Our storage customers want a front cover for their 1U units: a perforated bezel that hides the drives, keeps fingers out and lets the air in. Their technicians swap drives with the unit running, so one person has to get it off and back on in seconds without tools. Plan on 50,000 a year at about €7 each, boxed, with everything needed to mount it except the rack's own screws.

It goes on EIA-310 19 inch racks: 482.6 mm wide within 0.5, at most 43.66 high. The posts have three holes per U, 15.9 apart, and the two rows are 465.1 apart within 1.6. Sites use M5, M6, 10-32 or 12-24 screws, with heads up to 12.5 across and 6.5 high. With the cover off, a 450 mm chassis on rails must slide out between the posts. Drive handles stand up to 20 mm proud over the middle 300 mm of the width and the middle 30 mm of the height; everything else is flush with the posts. Keep the cover within 40 mm of the posts and under 250 g. The unit gives off 200 W at a 15 K air rise, so I want at least 55 cm² open, but a 5 mm rod mustn't pass. Rooms run from 5 to 45 °C, and plastics should be UL 94 V-0. It shouldn't take more than 40 N in all to fit, or more than 15 N from a thumb to release. If someone grips one end top and bottom and tugs with 50 N without releasing it, it stays on. Nothing may stick out of the front and catch sleeves, and it mustn't rattle when the fans spin up.

We're a small moulding and pressing shop. The tooling budget covers moulds that open in a straight line, with no moving cores, and assembly is one person at a bench with a power screwdriver.

**Design reasoning**

**What the brief comes down to**

- Air: 200 W / (1.2 kg/m³ × 1005 J/kgK × 15 K) = 11 l/s.
- Tug: 50 N at one end, gripped top and bottom, is 25 N on each of two catches. With about 2.5 N of anti-rattle preload, I size each for 28 N.
- Fit: the rack's hole spacing varies by 1.6 mm. Heat adds about 0.6 mm and moulding about 0.5 mm, so the mounting must absorb about 2.7 mm along the length.
- Room: the handles leave the middle to the grille. All mechanism goes into the two ends.

**1. One moulded shell, not a folded sheet**

A folded steel cover just deep enough for the handles, 22 mm, needs (43.6 + 2 × 22) × 482.6 = 42,300 mm² of sheet. At 1 mm, less the holes, that is about 280 g before any latch, so it fails on mass. Aluminium would pass, but every pivot, guide and screw seat would be a separate piece to fix on, which the price cannot carry. A PC-ABS V0 shell with 2 mm walls moulds them all in.

The shell is 33 mm deep and its rim stands 2 mm off the posts. The cross ribs behind the grille clear the posts by 25 mm in the middle, and their gussets miss the handles by 1 mm a side, so the handles fit while the keepers sit at mid-height. Outside the flat middle, 345 mm long, the ends slope back at 12°.

**2. A grille of hexagons, shaped from both sides**

At the same rod limit a hexagon opens 10% more area than a round hole. The cells are 4.5 mm across flats at the face and 4.4 at their narrowest. Of 422 full cells, 410 are open. At 16.9 mm² each, less what the long walls clip, they give about 65 cm². The air then moves at 11 l/s / 65 cm² = 1.7 m/s.

The grille is 6 mm thick. On the flat face each open cell narrows for 2.5 mm from the front and widens again to the back, so short pins in one mould half meet longer ones in the other.

**3. A positive catch that a thumb withdraws**

Friction studs cannot tell a tug from a removal. To hold 50 N at one end they would need more than 50 N to release, against 15 allowed. Thumbscrews stand out of the front and take several turns each.

So a steel keeper stays on each post, and a sliding bolt in each end of the shell catches under the keeper's two hooks. The catching faces are square to the pull, so a tug does not push the bolt aside.

**4. A rocking button drives the bolt**

A flush plunger with a 45° wedge loses force: at a friction of 0.25 the thumb needs (1 + 0.25) / (1 − 0.25) = 1.7 times the load, which turns the 10.1 N that the spring puts on the bolt into 17 N. A rocker avoids that. Its pad centre is 19.5 mm inboard of the pivot, the pad's near edge 13 mm, and its finger reaches 15.6 mm behind it. Pressed 14°, the finger moves the bolt 2 × 15.6 × sin 7° = 3.8 mm outward.

One spring returns both pieces: 8 mm outside, 0.7 mm stainless 304 wire, 6.5 active coils, about 0.83 N/mm. Compressed from 18 mm to 13 it gives 4.2 N. Pressed, it is about 8.2 mm long and gives 8.1 N. The pad's tilt leaves 7.2 mm on the far side, against 9.5 × 0.7 = 6.7 solid.

**5. Overlap, float and travel**

The bolt laps the hooks by 2 mm. Each end floats 0.9 mm each way on its keeper, which absorbs 1.8 mm of the 2.7. The keepers' slots, 8 mm long, take the rest.

- Held, at worst: 2 − 0.9 − 0.3 of play = 0.8 mm of overlap.
- Released, at worst: 3.8 − 0.3 − 2 − 0.9 = 0.6 mm clear.

Ramps at 30° on hooks and bolt push the bolt aside as the cover goes on. Two foam pads an end, 4 mm thick, are squeezed to 2.9 mm on the keeper's foot. They take up the play that would rattle, and yield 0.8 mm more so that the bolt can pass the hooks and snap under them.

**6. Keepers in the middle hole**

The shell's long walls run to both tips, so screw heads in the outer holes would foul them. Each keeper therefore takes one screw in the middle hole. Its 6.6 mm wide slot accepts all four threads, and a rebate right through the shell's end wall clears the head. Two ribs under the retainer stop a rod that comes in beside a small one. The keepers leave 451 mm between them.

**7. The tug, piece by piece, at 28 N a hook**

- Bolt end, 1.55 mm out from its support with 0.3 of side play, counting only 1.56 × 3 mm of its ramped section: 28 × 1.55 / 2.34 mm³ = 19 MPa; V-0 PBT with PTFE yields at about 45.
- Retainer, through its outer screw holes: 56 × 5.8 / 16.5 mm³ = 20 MPa; PC-ABS yields at about 55.
- Keeper's hook at its neck, 2.5 × 1.5 mm: 28 × 3.9 / 1.57 + 28 / 3.8 = 77 MPa; DC01 yields at about 190.
- Keeper's foot, at the edge of an 8.5 mm screw head: 28 × 12.8 / 4.76 mm³ = 75 MPa.
- Outer screws: 56 × (1 + 5.8 / 55.9) / 2 = 31 N each, under 1 MPa on 5 mm of thread.

The button carries none of it.

**Making it at 50,000 a year**

- Shell: injection moulded in one cavity, opening front to back. It needs 1.5° of draft on the walls, ribs of 1.2 to 1.3 mm (about 0.6 of the wall) and no undercuts. Painted outside.
- Button: PC-ABS V0, straight-pull mould, cored pad, painted with pins and finger masked.
- Slider (the bolt): V-0 PBT with PTFE, straight-pull mould. It slides without grease.
- Retainer: PC-ABS V0, straight-pull mould, a 2 mm plate with cored seats and two ribs below.
- Keeper: 1.5 mm DC01 from a progressive die, tumbled and zinc plated.
- Spring: coiled, closed ends. Foam pads: die-cut from self-adhesive strip of V-0 silicone foam.
- Bought: eight 3 × 10 mm thread-forming screws.

For the price, one design of each latch piece serves both ends, turned half a turn.

**Assembly, all from behind**

1. Lay the painted shell face down in a padded nest.
2. Drop the buttons into their windows, pins in the open cradles.
3. Lay each slider over its button's finger and stand a spring on each button's spigot.
4. Lay on the retainers, which shut in pins, sliders and springs. Drive four screws in each.
5. Stick on the foam pads. Check that both buttons lie flush and return.
6. Hook a keeper into each end, pull to test, and box.

**Check against the brief**

- Width 482.6 within 0.5: to be tested. The moulding spread I allow uses up the whole tolerance and paint adds 0.05, so the mould's length must be corrected after the first shots and the spread narrowed.
- Height 43.66: to be tested. The shell is 43.6 and two coats of 25 µm make 43.65, so the mould must be steered to the low side.
- Within 40 mm of the posts: met, 35.
- Under 250 g: met, about 185 with keepers.
- Screws: met. Heads: met. A rebate that left 1.2 mm of end wall would give a centred 12.5 mm head 1.3 mm of room, but float and slot together can take up to 2.5. So it runs right through: 1.3 + 1.2 = 2.5. In height, 7 + 2 − 1.5 − 0.8 = 6.7 mm is left for 6.5.
- 450 mm chassis: met, if no keeper is set further in than its post's edge. With the screws centred in the slots there is 451, but 449.5 on the narrowest rack: there each keeper must move out 0.3 of the 1 mm that its slot gives an M6.
- Handles: met with the keepers at mid-height. Missed at worst: a 10-32 screw lets a keeper sit 0.9 mm off and the guides add 0.3, which is 1.2 against 1.1 at the gussets. These must be cut back.
- Open area 55 cm²: met, about 65. A 5 mm rod: stopped by the cells. Beside a low screw head it can enter the open rebate from the side, but within 24 mm it meets the retainer's ribs or the slider's well, which leave less than 4 mm beneath them.
- 5 to 45 °C: met for fit, if the slots are set to take up the rack's error. Heat and moulding then need 0.6 + 0.5 = 1.1 of the 1.8 mm of float.
- UL 94 V-0: specified, not yet shown: PC-ABS V0 for shell, buttons and retainers, a V-0 PBT with PTFE for the sliders, a V-0 silicone foam for the pads. Grades must be named whose listing holds at each piece's thinnest wall. Acetal sliders and common foam would slide dry and fit quietly too, but they can feed a fire. Friction and pad force are to be tested.
- Fitting under 40 N: to be tested; I estimate 19 to 34.
- Release under 15 N: the spring asks 8.1 at the pad's middle; friction is to be tested. A pad that ran on to 6 mm from the pivot would take 8.1 × 19.5 / 6 = 26 N at that edge. It ends at 13 mm: 8.1 × 19.5 / 13 = 12.2 N there, plus friction. Whether a thumb works a pad only 13 mm long is to be tested.
- 50 N tug: met by the sums above, all under half of yield, which covers softening at 45 °C.
- Off and on without tools: met where there is room to grip its top and bottom, by a straight pull with both pads pressed, and a push. The time is to be tested. Missed between two more such covers, 44.45 − 43.65 = 0.8 mm away: there each end needs a flush edge that fingertips can pull on, backed so that the 5 mm rod is stopped, still to be worked out for a straight-opening mould.
- Straight-opening moulds: met.
- Nothing proud: met; the pads lie flush.
- Rattle: to be tested.
- €7: not costed. Shared latch pieces, straight-pull moulds and one screw size serve it. Material, moulding, paint, bench time and box must be priced before release.
- One person at the bench: not shown. Some 1,700 working hours a year leave 2 minutes a cover for 23 pieces and the box; if a timed run takes longer, screws or pads must go.

Weak spots: each keeper is set by eye, and only its screw's clamp stops it turning; it needs a tab that holds it level on the post yet lets it slide along its slot, and a setting gauge in the box. Its foot covers the outer holes, so a unit fixed by its ears must share the keeper's screw; whether the customers' units allow that is still to be asked.

The flush edge for fingertips, the cut-back gussets and the keeper's tab are not yet in the model that follows; they hold up the release.

design.py (build123d, millimetres) builds the pieces and their assembly, and ends with product, the parts list, where each made piece names the folder of its shop programs. Its other words: bodies: what moves as one, the first standing still; joins: how the copies of a body hold; joints: a tree, each at 0 in the pose drawn; after: joints that move first; holds_by: the pair that keeps a setting, or hand, or load; stops: copies that meet at the end of a range; loops: pins that close a linkage; springs: their two ends; order: each copy with the way it comes from, and how far; show: about six seconds of the product at work; stands: false if it is held, hung or bolted down; mounted: what a wall, door or bench holds; comes_out: pulls right out; along: threaded on before the wire is fixed; bends: pressed aside as the other moves; yearly: how many are made in a year; spec: the ratings, loads, sizes and flows of such a product; turn: leaves its place by turning; tools: tool points with their payload.

FILE: design.py
"""1U rack bezel: a moulded honeycomb shell with a button latch at each end."""
from math import cos, radians, sin, tan

from build123d import *


# Shell
LENGTH, HEIGHT = 482.6, 43.6  # EIA-310 19 inch panel, 1U
DEPTH, SLOPE, EDGE_R = 33, 12, 0.5
WALL, RIB, INSIDE_R, ROOT_R = 2, 1.2, 0.8, 0.3
WALL_DRAFT, DRAFT, RIB_DRAFT, PLAY = 1.5, 1, 0.5, 0.2

# Honeycomb: columns are counted from the middle, rows from the centre line
CELL, COLUMN_PITCH, ROW_PITCH = 4.5, 5.65, 6.15
FLAT_COLUMNS, LAST_COLUMN, EDGE_ROW, BOSS_ROW = 30, 32, 3.5, 2
NOTCH_DEPTH, MOUTH_DEPTH = 4.5, 2.5
BLIND_CELLS = [(FLAT_COLUMNS, BOSS_ROW - 0.5), (FLAT_COLUMNS, BOSS_ROW + 0.5), (FLAT_COLUMNS + 1, BOSS_ROW)]
EDGE_LAND = 0.7  # clips the outermost cells a little, so that the melt fills beside them
GRILLE_DEPTH, GRILLE_END = 6, 184.5
RIB_COLUMNS, RIB_DEPTH, GUSSET, GUSSET_Z = (6.5, 18.5), 4, 6, 10

# Button and its window; U runs down the slope from the crease
WINDOW_U, WINDOW_L, WINDOW_W, INNER_R, OUTER_R = 26.5, 15, 31.6, 2.5, 5  # the pad ends 13 from the pivot, for leverage
GAP, OUTER_GAP = 0.6, 1
WINDOW_FLARE = 14  # degrees: room for the pad to swing
PIVOT_U, PIVOT_DEPTH, PIN_D, PIN_L, PIN_PLAY = 46, 5, 3, 22, 0.15
SKIRT, LIP, FLANGE, NECK_W = 1.6, 2.5, 0.6, 16.8
FINGER_L, FINGER_R, FINGER_T, FINGER_TAPER = 15.6, 1.5, 2.6, 8
STROKE = 14  # degrees

# Slider: the button's finger stands in its well, and its cross bar catches under the keeper's hooks
SLIDER_X, SLIDER_W, SLIDER_T, TAIL_X, TAIL_GAP = 190, 17.6, 3, 204, 10
BAR_X, BAR_L, BAR_W, RAMP, LAND, OVERLAP = 231.6, 3, 37.2, 30, 0.5, 2
WELL_W, WELL_WALL, WELL_FLARE, WELL_LAND, WELL_ROOM_L, WELL_ROOM_W = 3.2, 1.6, 17, 1.2, 15.8, 7

# Return spring
SPRING_D, SPRING_WIRE, SPRING_COILS, SPRING_FREE, SPRING_FITTED = 8, 0.7, 6.5, 18, 13
SPIGOT_D, SPIGOT_BORE, SPIGOT_L, SEAT_D = 6.2, 3.8, 2.5, 9
CONE_H, CONE_SUNK, CONE_TAPER, CONE_CORE = 3.8, 0.9, 20, 5

# Foam pads: firm V-0 silicone foam, to give 2.5 N each as fitted; they hold the sliders against the hooks
FOAM_D, FOAM_T, FOAM_FITTED, FOAM_X, FOAM_Y, CUP_D, CUP_WALL = 7, 4, 2.9, 234.5, 11, 7.4, 1.6

# Retainer, and the shell's bosses, cradles and ribs
RETAINER_Z, RETAINER_W, RETAINER_END, RETAINER_MARGIN, RETAINER_R, FORK_W, FORK_X = 10.5, 31.6, 238.6, 4, 2, 15, 185
SCREW_D, SCREW_L, HEAD_D, HEAD_H, POINT_D, POINT_L = 3, 10, 5.7, 2.5, 0.6, 2.4
PILOT_D, PILOT_LEAD, CLEAR_D, BOSS_D, MOAT_D, CORED_IN = 2.4, 0.4, 3.4, 6, 8, 0.4
INNER_BOSS_X, OUTER_BOSS_X, BOSS_Y = (FLAT_COLUMNS + 1 / 3) * COLUMN_PITCH, 227.3, BOSS_ROW * ROW_PITCH
CRADLE_Y, CRADLE_L, CRADLE_DROP, SADDLE_Y, SADDLE_T, SADDLE_GAP = 9.2, 6.8, 1.3, 9.8, 1.6, 2.7
REST_U, HOLD_X, HOLD_Y = 17.2, 221.5, 6
GUIDE_X, GUIDE_T, GUIDE_PLAY, GUIDE_LEAD, STOP_X = 230, 1.3, 0.3, 3.5, 224.2
REBATE_X, REBATE_W, REBATE_H = 242, 15, 7  # right through the end wall, for a rack screw's head to 12.5 across and 6.5 high
GUARD_X, GUARD_Y, GUARD_W, GUARD_Z = 222.5, 9.7, 11.4, 1  # the retainer's ribs that stop a rod put in through the rebate

# Keeper, measured from its rack screw; it stays outside the 450 between the posts
RACK_X, RACK_SLOT_L, RACK_SLOT_W = 465.1 / 2, 8, 6.6  # EIA-310: the middle hole of the U, for M5, M6, 10-32 or 12-24
SHEET, BEND_R, CORNER_R, NOSE_R = 1.5, 1.5, 0.8, 0.3
DIE_PILOT_D, DIE_PILOTS = 2.5, [(-3.5, -10.5), (-3.5, 10.5)]
KEEPER_IN, KEEPER_OUT, KEEPER_W, KEEPER_H = -7, 5.7, 35.6, 19
HEEL_H, BACK_LEAN, THROAT, SHOULDER_Z, SHOULDER_LEAD = 4.5, 12, 3.2, 11.2, 3
STANDOFF = 2  # of the rim from the rack: swung out by one end, the bezel unhooks before its tip touches
OVERTRAVEL = 0.8  # the foam gives this much more while the sliders snap under the hooks

CREASE = (FLAT_COLUMNS + 0.5) * COLUMN_PITCH
GRILLE_BACK, MOUTH_Z = DEPTH - GRILLE_DEPTH, DEPTH - MOUTH_DEPTH
END_FACE = Plane(Location((CREASE, 0, DEPTH), (0, SLOPE, 0)))
PIVOT = END_FACE.location * Pos(PIVOT_U, 0, -PIVOT_DEPTH)
PIVOT_X, _, PIVOT_Z = PIVOT.position
PAD_X, PAD_BACK = WINDOW_U - PIVOT_U, PIVOT_DEPTH - WALL
SPRING_SEAT = PIVOT * Pos(PAD_X, 0, PAD_BACK - SPRING_FITTED)
FINGER_LEAN = SLOPE - STROKE / 2  # the finger hangs plumb at half stroke
FINGER_TIP = PIVOT * Rot(0, -FINGER_LEAN, 0) * Pos(0, 0, -FINGER_L)
TIP_X, _, TIP_Z = FINGER_TIP.position
THROW = 2 * FINGER_L * sin(radians(STROKE / 2))
SLIDER_Z, CUP_Z = RETAINER_Z + SLIDER_T, SHEET + FOAM_FITTED - STANDOFF
BOSSES = [(x, y) for x in (INNER_BOSS_X, OUTER_BOSS_X) for y in (-BOSS_Y, BOSS_Y)]
CUPS = [(FOAM_X, -FOAM_Y), (FOAM_X, FOAM_Y)]
ENDS = [Rot(0, 0, 0), Rot(0, 0, 180)]  # right, left
FITTED = [Pos(0, 0, STANDOFF) * end for end in ENDS]

# A hook's corners (x, z, radius), from its inner heel over the nose to its outer heel
NOSE_X, NOSE_Z = BAR_X + OVERLAP - RACK_X, STANDOFF + SLIDER_Z
HOOK = [(KEEPER_IN, HEEL_H, CORNER_R),
        (KEEPER_IN + (KEEPER_H - HEEL_H) * tan(radians(BACK_LEAN)), KEEPER_H, CORNER_R),
        (NOSE_X - (KEEPER_H - NOSE_Z - LAND) * tan(radians(RAMP)), KEEPER_H, CORNER_R),
        (NOSE_X, NOSE_Z + LAND, NOSE_R), (NOSE_X, NOSE_Z, NOSE_R),
        (NOSE_X - THROAT, NOSE_Z, NOSE_R), (NOSE_X - THROAT, SHOULDER_Z, CORNER_R),
        (KEEPER_OUT - SHOULDER_LEAD * tan(radians(RAMP)), SHOULDER_Z, CORNER_R),
        (KEEPER_OUT, SHOULDER_Z - SHOULDER_LEAD, CORNER_R)]

FROM_LEFT, ON_FLOOR = (Align.MIN, Align.CENTER), (Align.CENTER, Align.CENTER, Align.MIN)


def drafted(section, root, tip, angle=RIB_DRAFT):
    """A section drawn up or down from the height root to the height tip, narrowing by its draft."""
    solids = Part([Solid.extrude_taper(face, (0, 0, abs(tip - root)), angle) for face in section.faces()])
    return Pos(0, 0, root) * (solids if tip > root else solids.mirror(Plane.XY))


def blade(profile, width):
    """A profile in the XZ plane, drawn to a width that narrows below z = 0."""
    with BuildPart() as plate:
        with BuildSketch(Plane.XZ):
            add(profile)
        extrude(amount=width / 2, both=True)
        draft(plate.faces().filter_by(Axis.Y), Plane.XY.reverse(), DRAFT)
    return plate.part


def ceiling(x):
    """The height of the shell's inner face at x."""
    if x < GRILLE_END:
        return GRILLE_BACK
    return DEPTH - (x - CREASE) * tan(radians(SLOPE)) - WALL / cos(radians(SLOPE))


def button_outline(gap, outer_gap):
    """The window's outline, drawn in by a gap."""
    with BuildSketch() as outline:
        with Locations(((gap - outer_gap) / 2, 0)):
            Rectangle(WINDOW_L - gap - outer_gap, WINDOW_W - 2 * gap)
        fillet(outline.vertices().group_by(Axis.X)[-1], OUTER_R - gap)
        fillet(outline.vertices().group_by(Axis.X)[0], max(INNER_R - gap, EDGE_R))
    return outline.sketch


def window():
    """The button's window in the right end; it widens toward the inside."""
    flare = WALL * tan(radians(WINDOW_FLARE))
    return END_FACE.location * Pos(WINDOW_U, 0) * drafted(button_outline(-flare, -flare), -WALL, 0, WINDOW_FLARE)


def room(wall=WALL):
    """The hollow in the right half of the shell; with a thinner wall it reaches into the plastic"""
    step = GRILLE_END + wall - WALL
    roof = [(LENGTH / 2, ceiling(LENGTH / 2)), (step, ceiling(GRILLE_END)), (step, GRILLE_BACK), (0, GRILLE_BACK)]
    with BuildPart() as hollow:
        with BuildSketch(Plane.XZ):
            Polygon((0, 0), (LENGTH / 2, 0), *[(x, z + WALL - wall) for x, z in roof], align=None)
        extrude(amount=HEIGHT / 2, both=True)
        with BuildSketch():
            Rectangle(LENGTH - 2 * wall, HEIGHT - 2 * wall)
        extrude(amount=DEPTH, taper=WALL_DRAFT, mode=Mode.INTERSECT)
        fillet([e for e in hollow.edges() if e.center().X > GRILLE_END + WALL and e.center().Z > WALL], INSIDE_R)
    return hollow.part


def cell_pins(places, size, root, tip, angle, within=None):
    """Hexagonal cells at (column, row), drawn from root to tip; within is a field that clips them."""
    with BuildSketch() as cell:
        RegularPolygon(size / 2, 6, major_radius=False)
    sections = [Pos(column * COLUMN_PITCH, row * ROW_PITCH) * cell.sketch for column, row in places]
    return [drafted(section & within if within else section, root, tip, angle) for section in sections]


def honeycomb():
    """The cells of the right half: columns of six and seven by turns; part cells notch the edges."""
    half_rows, wall_lean = int(2 * EDGE_ROW), tan(radians(WALL_DRAFT))
    grid = [(column, half / 2) for column in range(LAST_COLUMN + 1)
            for half in range(-half_rows, half_rows + 1) if (column + half) % 2]
    notches = [(column, row) for column, row in grid if abs(row) == EDGE_ROW]
    mouths = [place for place in grid if place not in notches]
    with BuildSketch() as face:
        Rectangle(LENGTH, HEIGHT - 2 * (DEPTH * wall_lean + EDGE_LAND))

    # behind its mouth each open cell widens again, between the long walls and the cross ribs
    throats = [(column, row) for column, row in mouths if (column, abs(row)) not in BLIND_CELLS]
    throat = CELL - 2 * MOUTH_DEPTH * tan(radians(DRAFT)) + 2 * (MOUTH_Z - GRILLE_BACK) * wall_lean
    with BuildSketch() as back:
        Rectangle(LENGTH, HEIGHT - 2 * (GRILLE_BACK * wall_lean + WALL))
        with Locations([(column * COLUMN_PITCH, 0) for column in RIB_COLUMNS]):
            Rectangle(RIB, HEIGHT, mode=Mode.SUBTRACT)
    return (cell_pins(notches, CELL, DEPTH, DEPTH - NOTCH_DEPTH, DRAFT)
            + cell_pins(mouths, CELL, DEPTH, MOUTH_Z, DRAFT, face.sketch)
            + cell_pins(throats, throat, GRILLE_BACK, MOUTH_Z, WALL_DRAFT, back.sketch))


def cross_rib():
    """Ties the grille to both long walls, between two columns of cells"""
    y, z = HEIGHT / 2 - WALL, GRILLE_BACK - RIB_DEPTH
    with BuildPart() as rib:
        with BuildSketch(mode=Mode.PRIVATE) as root:
            Rectangle(RIB, 2 * y)
        add(drafted(root.sketch, GRILLE_BACK, GUSSET_Z))
        with BuildSketch(Plane.YZ):
            Polygon((-y, GUSSET_Z), (y, GUSSET_Z), (y - GUSSET, z), (GUSSET - y, z), align=None)
        extrude(amount=RIB, both=True, mode=Mode.SUBTRACT)
    return rib.part


def latch_ribs():
    """The ribs in the right end that guide the keeper and hold the slider down"""
    top, seat = ceiling(HOLD_X) + WALL / 2, KEEPER_H - STANDOFF + OVERTRAVEL
    wall, flank = HEIGHT / 2 - WALL, KEEPER_W / 2 + GUIDE_PLAY
    with BuildPart() as ribs:
        # a guide and a stop on the long wall; the hook floats 0.9 each way between the stop and the end wall
        with BuildSketch(mode=Mode.PRIVATE) as roots:
            with Locations((STOP_X, HEIGHT / 2), (GUIDE_X, HEIGHT / 2)):
                Rectangle(GUIDE_T, (HEIGHT - RETAINER_W) / 2 - PLAY, align=(Align.CENTER, Align.MAX))
        add(drafted(roots.sketch, top, 0))

        # the guide leads the hook in, carries the bezel's weight on it, and seats on its top
        with BuildSketch(Plane.YZ.offset(GUIDE_X)):
            Polygon((0, 0), (wall, 0), (flank + (seat - GUIDE_LEAD) * tan(radians(RIB_DRAFT)), GUIDE_LEAD),
                    (flank, seat), (0, seat), align=None)
        extrude(amount=GUIDE_T, both=True, mode=Mode.SUBTRACT)

        # a rib over the slider
        with BuildSketch(mode=Mode.PRIVATE) as root:
            with Locations((HOLD_X, HOLD_Y)):
                Rectangle(LENGTH / 2 - HOLD_X, RIB, align=FROM_LEFT)
        add(drafted(root.sketch, top, SLIDER_Z + PLAY))
        mirror(about=Plane.XZ)
        add(room(WALL / 2), mode=Mode.INTERSECT)
    return ribs.part


def make_shell():
    with BuildPart() as shell:
        # the right half: a drafted bar with a sloping end, hollow from behind
        with BuildSketch():
            Rectangle(LENGTH, HEIGHT)
        extrude(amount=DEPTH, taper=WALL_DRAFT)
        split(bisect_by=END_FACE, keep=Keep.BOTTOM)
        split(bisect_by=Plane.YZ)
        crease = shell.edges().sort_by_distance((CREASE, 0, DEPTH))[0]
        fillet([e for e in shell.edges() if e != crease and min(e.center().X, e.center().Z) > WALL], EDGE_R)
        add([room(), window()], mode=Mode.SUBTRACT)

        # rebate for the rack screw's head
        with BuildSketch():
            with Locations((RACK_X, 0)):
                Rectangle(REBATE_X - RACK_X, REBATE_W, align=FROM_LEFT)
        extrude(amount=REBATE_H, taper=RIB_DRAFT, mode=Mode.SUBTRACT)

        # cross ribs and the latch's ribs
        with Locations([(column * COLUMN_PITCH, 0) for column in RIB_COLUMNS]):
            add(cross_rib())
        add(latch_ribs())

        # rest rib: the button's lip lands on it and sets the pad flush
        with BuildSketch(END_FACE.offset(-WALL / 2)):
            with Locations((REST_U, 0)):
                Rectangle(RIB, HEIGHT - 2 * WALL)
        extrude(amount=PAD_BACK / cos(radians(SLOPE)), dir=(0, 0, -1))

        # cradles for the pivot pin
        with BuildSketch(mode=Mode.PRIVATE) as cradles:
            with Locations((PIVOT_X, -CRADLE_Y), (PIVOT_X, CRADLE_Y)):
                Rectangle(CRADLE_L, RIB)
        add(drafted(cradles.sketch, ceiling(PIVOT_X) + WALL / 2, PIVOT_Z - CRADLE_DROP))
        with BuildSketch(Plane.XZ):
            with Locations((PIVOT_X, PIVOT_Z - PIN_D / 2)):
                SlotCenterToCenter(PIN_D, PIN_D + 2 * PIN_PLAY, rotation=90)
        extrude(amount=PIN_L / 2, both=True, mode=Mode.SUBTRACT)

        # screw bosses: the inner pair stands under the blind cells, the outer pair in moats against sink
        with Locations([Location((OUTER_BOSS_X, y, ceiling(OUTER_BOSS_X)), (0, SLOPE, 0)) for y in (-BOSS_Y, BOSS_Y)]):
            Cone(MOAT_D / 2, MOAT_D / 2 - CORED_IN, CORED_IN, align=ON_FLOOR, mode=Mode.SUBTRACT)
        for x, y in BOSSES:
            root, mouth = ceiling(x) + (WALL + CORED_IN) / 2, PILOT_D / 2 + PILOT_LEAD
            with BuildSketch(Plane(origin=(x, y, root))):
                Circle(BOSS_D / 2)
            extrude(amount=RETAINER_Z - root, taper=RIB_DRAFT)
            with BuildSketch(Plane(origin=(x, y, RETAINER_Z))):
                Circle(PILOT_D / 2)
            extrude(amount=ceiling(x) + CORED_IN - RETAINER_Z, taper=RIB_DRAFT, mode=Mode.SUBTRACT)
            with Locations((x, y, RETAINER_Z)):
                Cone(mouth, 0, mouth, align=ON_FLOOR, mode=Mode.SUBTRACT)

        # the cells, then the left half
        add(honeycomb(), mode=Mode.SUBTRACT)
        mirror(about=Plane.YZ)
    return shell.part


def make_button():
    """A rocker about its own Y axis; the pad faces +Z."""
    with BuildPart() as button:
        # finger with a round tip
        with BuildSketch(mode=Mode.PRIVATE) as finger:
            with Locations(Rot(0, 0, FINGER_LEAN) * Pos(0, -FINGER_L)):
                Circle(FINGER_R)
            root = FINGER_R + FINGER_L * tan(radians(FINGER_TAPER))
            Rectangle(2 * root, WALL / 2)
            make_hull()
        add(blade(finger.sketch, FINGER_T))

        # flange, stop lip, neck and pivot pin
        with BuildSketch():
            with Locations((PAD_X - WINDOW_L / 2 - LIP, 0)):
                RectangleRounded(LIP + WINDOW_L + FLANGE, WINDOW_W + 2 * FLANGE, INNER_R, align=FROM_LEFT)
            with Locations((PAD_X, 0)):
                Rectangle(root + FLANGE - PAD_X, NECK_W, align=FROM_LEFT)
        extrude(amount=WALL / 2, both=True)
        Cylinder(PIN_D / 2, PIN_L, rotation=(90, 0, 0))

        # pad, cored from behind
        with Locations((PAD_X, 0)):
            add(drafted(button_outline(GAP, OUTER_GAP), WALL / 2, PIVOT_DEPTH, DRAFT))
            fillet(button.edges().group_by(Axis.Z)[-1], EDGE_R)
            add(drafted(button_outline(GAP + SKIRT, OUTER_GAP + SKIRT), -WALL / 2, PAD_BACK, DRAFT), mode=Mode.SUBTRACT)
            fillet(button.edges(Select.LAST).group_by(Axis.Z)[-1], ROOT_R)

        # spring spigot
        with BuildSketch(Plane(origin=(PAD_X, 0, PAD_BACK))):
            Circle(SPIGOT_D / 2)
            Circle(SPIGOT_BORE / 2, mode=Mode.SUBTRACT)
        extrude(amount=-SPIGOT_L)
    return button.part


def well(wall=0):
    """The slider's funnel for the finger, or with a wall its outside"""
    waist, z = FINGER_R + PIN_PLAY + wall, TIP_Z - SLIDER_Z
    side = [(waist, z - WELL_LAND), (waist, z), (waist - z * tan(radians(WELL_FLARE)), 0)]
    with BuildSketch() as profile:
        Polygon(*side, *[(-x, z) for x, z in side[::-1]], align=None)
    return blade(profile.sketch, WELL_W + 2 * wall)


def make_slider():
    """The latch's bolt. Its origin is in its top face, over the finger's tip"""
    datum = Plane(origin=(-TIP_X, 0, 0))  # with x as in the shell
    with BuildPart() as slider:
        # stem, forked round the spring, and cross bar
        with BuildSketch(datum) as plan:
            with Locations((SLIDER_X, 0)):
                Rectangle(BAR_X - SLIDER_X, SLIDER_W, align=FROM_LEFT)
                Rectangle(TAIL_X - SLIDER_X, TAIL_GAP, align=FROM_LEFT, mode=Mode.SUBTRACT)
            with Locations((BAR_X, 0)):
                Rectangle(BAR_L, BAR_W, align=FROM_LEFT)
            fillet(plan.vertices(), EDGE_R)
        extrude(amount=-SLIDER_T)

        # ramps on the bar's ends, which stand out beyond the retainer
        x, run = BAR_X - TIP_X, (SLIDER_T - LAND) * tan(radians(RAMP))
        for side in (-1, 1):
            with BuildSketch(Plane.XZ.offset(side * (RETAINER_W / 2 - PLAY))):
                Polygon((x, -SLIDER_T), (x + run, -SLIDER_T), (x, -LAND), align=None)
            extrude(amount=side * BAR_L, mode=Mode.SUBTRACT)
        add(well(WELL_WALL))
        add(well(), mode=Mode.SUBTRACT)
    return slider.part


def cups(wall=0):
    """The retainer's two seats for the foam pads, or inside a wall their hollows"""
    with BuildSketch() as plan:
        with Locations([(x - PIVOT_X, y) for x, y in CUPS]):
            Circle(CUP_D / 2 - wall)
    return drafted(plan.sketch, 0, CUP_Z + wall - RETAINER_Z, DRAFT)


def seat_hollow():
    """Cores the retainer's spring seat from below"""
    with BuildPart() as hollow:
        with BuildSketch(Plane(origin=(SPRING_SEAT.position.X - PIVOT_X, 0, -WALL))):
            Circle(CONE_CORE / 2)
        extrude(amount=CONE_CORE, taper=CONE_TAPER)
    return hollow.part

def make_retainer():
    """Shuts the pivot pin in, carries the slider and seats the spring. Its origin is under the pivot"""
    origin = Pos(-PIVOT_X, 0, -RETAINER_Z)
    datum = Plane(origin=(-PIVOT_X, 0, 0))  # the plate's top, with x as in the shell
    seat = Plane(origin * SPRING_SEAT)
    with BuildPart() as retainer:
        # spring seat: it leans as the pad does; an upright cone finds the free spring's end and centres it
        with BuildSketch(Plane(origin=(seat.origin.X, 0, 0))):
            Circle(SEAT_D / 2)
        extrude(amount=SEAT_D, taper=DRAFT)
        split(bisect_by=seat, keep=Keep.BOTTOM)
        with BuildSketch(Plane(origin=seat.origin).offset(-CONE_SUNK)):
            Circle(SPIGOT_D / 2)
        extrude(amount=CONE_H, taper=CONE_TAPER)

        # plate, forked so that the last cells stay open to the air, with a window for the slider's well
        start = INNER_BOSS_X - RETAINER_MARGIN
        with BuildSketch(datum) as plate:
            with Locations((start, 0)):
                Rectangle(RETAINER_END - start, RETAINER_W, align=FROM_LEFT)
                Rectangle(FORK_X - start, FORK_W, align=FROM_LEFT, mode=Mode.SUBTRACT)
            fillet(plate.vertices(), RETAINER_R)
            with Locations((TIP_X + THROW / 2, 0)):
                RectangleRounded(WELL_ROOM_L, WELL_ROOM_W, EDGE_R, mode=Mode.SUBTRACT)
            with Locations(BOSSES):
                Circle(CLEAR_D / 2, mode=Mode.SUBTRACT)
        extrude(amount=-WALL)
        add(cups())

        # guard ribs, one on each side of the slider's well
        with BuildSketch(mode=Mode.PRIVATE) as guards:
            with Locations((GUARD_X - PIVOT_X, -GUARD_Y), (GUARD_X - PIVOT_X, GUARD_Y)):
                Rectangle(RIB, GUARD_W)
        add(drafted(guards.sketch, -WALL / 2, GUARD_Z - RETAINER_Z))
        add([cups(CUP_WALL), seat_hollow()], mode=Mode.SUBTRACT)

        # two saddle ribs fit between the bosses, close the cradles and guide the slider; the pressed button lands on them
        with BuildPart():
            with BuildSketch(datum):
                with Locations([(INNER_BOSS_X + SADDLE_GAP, y) for y in (-SADDLE_Y, SADDLE_Y)]):
                    Rectangle(OUTER_BOSS_X - INNER_BOSS_X - 2 * SADDLE_GAP, SADDLE_T, align=FROM_LEFT)
            extrude(amount=PIVOT_Z - PIN_D / 2 - PIN_PLAY - RETAINER_Z, taper=DRAFT)
            split(bisect_by=Plane(origin * PIVOT * Rot(0, -STROKE, 0)).offset(-WALL / 2), keep=Keep.BOTTOM)
    return retainer.part

def make_foam_pad():
    with BuildPart() as pad:  # self-adhesive, drawn at its free thickness
        Cylinder(FOAM_D / 2, FOAM_T, align=ON_FLOOR)
    return pad.part


def make_spring():
    with BuildPart() as spring:
        with BuildSketch():
            Circle(SPRING_D / 2)
            Circle(SPRING_D / 2 - SPRING_WIRE, mode=Mode.SUBTRACT)
        extrude(amount=SPRING_FITTED)
    return spring.part


def make_screw():
    with BuildPart() as screw:  # thread-forming, pan head
        Cylinder(HEAD_D / 2, HEAD_H, align=ON_FLOOR)
        fillet(screw.edges().sort_by(Axis.Z)[-1], HEAD_H / 2)
        with Locations((0, 0, -SCREW_L)):
            Cylinder(SCREW_D / 2, SCREW_L, align=ON_FLOOR)
        tip = screw.faces().sort_by(Axis.Z)[0]
        chamfer(tip.edges(), (SCREW_D - POINT_D) / 2, POINT_L, reference=tip)
    return screw.part


def make_keeper():
    """The latch's strike: a U of sheet with two hooks, screwed to the rack's post or the unit's ear"""
    with BuildPart() as keeper:
        with BuildSketch(Plane.YZ):
            with Locations((0, KEEPER_H)):
                RectangleRounded(KEEPER_W, 2 * KEEPER_H, BEND_R + SHEET)
                RectangleRounded(KEEPER_W - 2 * SHEET, 2 * (KEEPER_H - SHEET), BEND_R, mode=Mode.SUBTRACT)
        extrude(amount=-KEEPER_IN, both=True)
        with BuildSketch(Plane.XZ) as hook:
            Polygon((KEEPER_IN, 0), (KEEPER_OUT, 0), *[(x, z) for x, z, _ in HOOK[::-1]], align=None)
            for x, z, radius in HOOK:
                fillet(hook.vertices().sort_by_distance((x, z))[0], radius)
        extrude(amount=KEEPER_W, both=True, mode=Mode.INTERSECT)
        with BuildSketch():
            SlotOverall(RACK_SLOT_L, RACK_SLOT_W)
            with Locations(DIE_PILOTS):
                Circle(DIE_PILOT_D / 2)
        extrude(amount=SHEET, mode=Mode.SUBTRACT)
    return keeper.part


if __name__ == "__main__":
    shell, button, slider, retainer = make_shell(), make_button(), make_slider(), make_retainer()
    spring, screw, foam_pad, keeper = make_spring(), make_screw(), make_foam_pad(), make_keeper()
    assembly = Compound(children=[
        Pos(0, 0, STANDOFF) * shell,  # Shell-1
        *[end * PIVOT * button for end in FITTED],  # Button
        *[end * Pos(TIP_X, 0, SLIDER_Z) * slider for end in FITTED],  # Slider
        *[end * SPRING_SEAT * spring for end in FITTED],  # Spring
        *[end * Pos(PIVOT_X, 0, RETAINER_Z) * retainer for end in FITTED],  # Retainer
        *[end * Location((x, y, RETAINER_Z - WALL), (180, 0, 0)) * screw for end in FITTED for x, y in BOSSES],  # Screw
        *[end * Pos(x, y, CUP_Z - FOAM_T) * foam_pad for end in FITTED for x, y in CUPS],  # Foam pad
        *[end * Pos(RACK_X, 0) * keeper for end in ENDS],  # Keeper
    ])

SCREWS = [f"Screw-{n + 1}" for n in range(len(ENDS) * len(BOSSES))]
PADS = {f"Foam pad-{n + 1}": n // len(CUPS) + 1 for n in range(len(ENDS) * len(CUPS))}  # each with its end's number
LATCHES = [(1, "right", 1, FITTED[0]), (2, "left", -1, FITTED[1])]
PRESSED, CAMMED, LET_GO = ({"right latch": angle, "left latch": angle} for angle in (STROKE, 8, 0))
PULL_OFF, PAINT = 40, "#707275 paint"

product = {
    "name": "1U honeycomb rack bezel",
    "yearly": 50000,
    "pieces": {
        # the shell is painted outside only; inside, its black resin is bare
        "Shell": {"folder": "shell", "material": "PC-ABS V0", "finish": PAINT, "inside": "black plastic"},
        "Button": {"folder": "button", "material": "PC-ABS V0", "finish": PAINT},
        "Slider": {"folder": "slider", "material": "PBT V0", "finish": "black plastic"},  # with PTFE, to slide dry
        "Retainer": {"folder": "retainer", "material": "PC-ABS V0", "finish": "black plastic"},
        "Spring": {"folder": "spring", "material": "stainless steel 304", "finish": "stainless steel"},
        "Foam pad": {"folder": "foam_pad", "material": "silicone foam V0", "finish": "black foam"},
        "Keeper": {"folder": "keeper", "material": "steel DC01", "finish": "zinc steel"},
        "Screw": {"bought": f"TAPPING {SCREW_D}x{SCREW_L}"},
    },
    "bodies": {
        "rack": ["Keeper-1", "Keeper-2"],
        "bezel": ["Shell-1", "Retainer-1", "Retainer-2", *SCREWS, *PADS],
        # each spring is seated on its retainer as well as on its button
        "right button": ["Button-1", "Spring-1"],
        "left button": ["Button-2", "Spring-2"],
        "right slider": ["Slider-1"],
        "left slider": ["Slider-2"],
    },
    "joins": [[pad, f"Retainer-{n}", "glue"] for pad, n in PADS.items()],
    "joints": [
        # at 0 the pads hold both sliders against the hooks, which also guide the first 13 mm of the way
        {"name": "pull", "type": "slide", "on": "rack", "moves": "bezel", "at": [0, 0, 0], "axis": [0, 0, 1],
         "range": [-OVERTRAVEL, PULL_OFF], "comes_out": True, "after": PRESSED, "holds_by": "hand"},
        *[{"name": f"{side} latch", "type": "hinge", "on": "bezel", "moves": f"{side} button",
           "at": (end * PIVOT).position, "axis": [0, -way, 0], "range": [0, STROKE]} for n, side, way, end in LATCHES],
        *[{"name": f"{side} slide", "type": "slide", "on": "bezel", "moves": f"{side} slider",
           "at": (end * Pos(TIP_X, 0, SLIDER_Z)).position, "axis": [way, 0, 0], "range": [0, THROW]}
          for n, side, way, end in LATCHES],
    ],
    "loops": [{"between": [f"{side} slider", f"{side} button"], "type": "slot", "at": (end * FINGER_TIP).position,
               "axis": [0, 1, 0], "along": [0, 0, 1]} for n, side, way, end in LATCHES],
    "stops": [
        # the shell's guides seat on both keepers
        {"joint": "pull", "at": -OVERTRAVEL, "between": ["Shell-1", "Keeper-1"]},
        *[{"joint": f"{side} latch", "at": angle, "between": [f"Button-{n}", stop]}
          for n, side, way, end in LATCHES for angle, stop in [(0, "Shell-1"), (STROKE, f"Retainer-{n}")]],
    ],
    "springs": [{"copy": f"Spring-{n}", "from": ["bezel", (end * SPRING_SEAT).position],
                 "to": [f"{side} button", (end * SPRING_SEAT * Pos(0, 0, SPRING_FITTED)).position]}
                for n, side, way, end in LATCHES],
    "bends": [[pad, f"Keeper-{n}"] for pad, n in PADS.items()],
    "order": [
        {"put": ["Shell-1"]},
        {"put": ["Button-1", "Button-2"], "from": [0, 0, -1], "travel": 35},
        {"put": ["Slider-1", "Slider-2"], "from": [0, 0, -1], "travel": 25},
        {"put": ["Spring-1", "Spring-2"], "from": [0, 0, -1], "travel": 30},
        {"put": ["Retainer-1", "Retainer-2"], "from": [0, 0, -1], "travel": 25},
        {"put": SCREWS, "from": [0, 0, -1], "travel": 25},
        {"put": list(PADS), "from": [0, 0, -1], "travel": 10},
        # for the box, each keeper is tilted in over its slider's bar; on the rack they click in as the bezel is pushed on
        *[{"put": [f"Keeper-{n}"], "from": [0, 0, -1], "travel": 25,
           "turn": {"at": [way * BAR_X, 0, SHEET], "axis": [0, -way, 0], "angle": 10}} for n, side, way, end in LATCHES],
    ],
    "show": [
        {"move": PRESSED, "seconds": 1},
        {"move": {"pull": PULL_OFF}, "seconds": 1.5},
        {"move": LET_GO, "seconds": 0.7},
        {"move": {"pull": 4.8}, "seconds": 1.4},
        {"move": {"pull": 1.2, **CAMMED}, "seconds": 0.6},
        {"move": {"pull": 0}, "seconds": 0.4},
        {"move": LET_GO, "seconds": 0.4},
    ],
    "stands": False,
    "mounted": ["Keeper-1", "Keeper-2"],  # each by one of the rack's own screws, its inner edge flush with the post's
    "spec": {
        "size": [LENGTH, HEIGHT, STANDOFF + DEPTH], "grams": 185,
        "mates": [["Keeper-1", "rack 19 1U"], ["Keeper-2", "rack 19 1U"]],
        # the left latch is pressed together with the right one
        "swap": {"pull": [0, 0, 1], "grip": "Shell-1", "release": "right latch", "tools": False},
        "air": {"in": [0, 0, 1], "watts": 200, "rise": 15},  # the heat of the unit behind it
        "loads": [{"on": "Shell-1", "newtons": 50, "way": [0, 0, 1]}],  # a pull on the latched bezel
    },
}
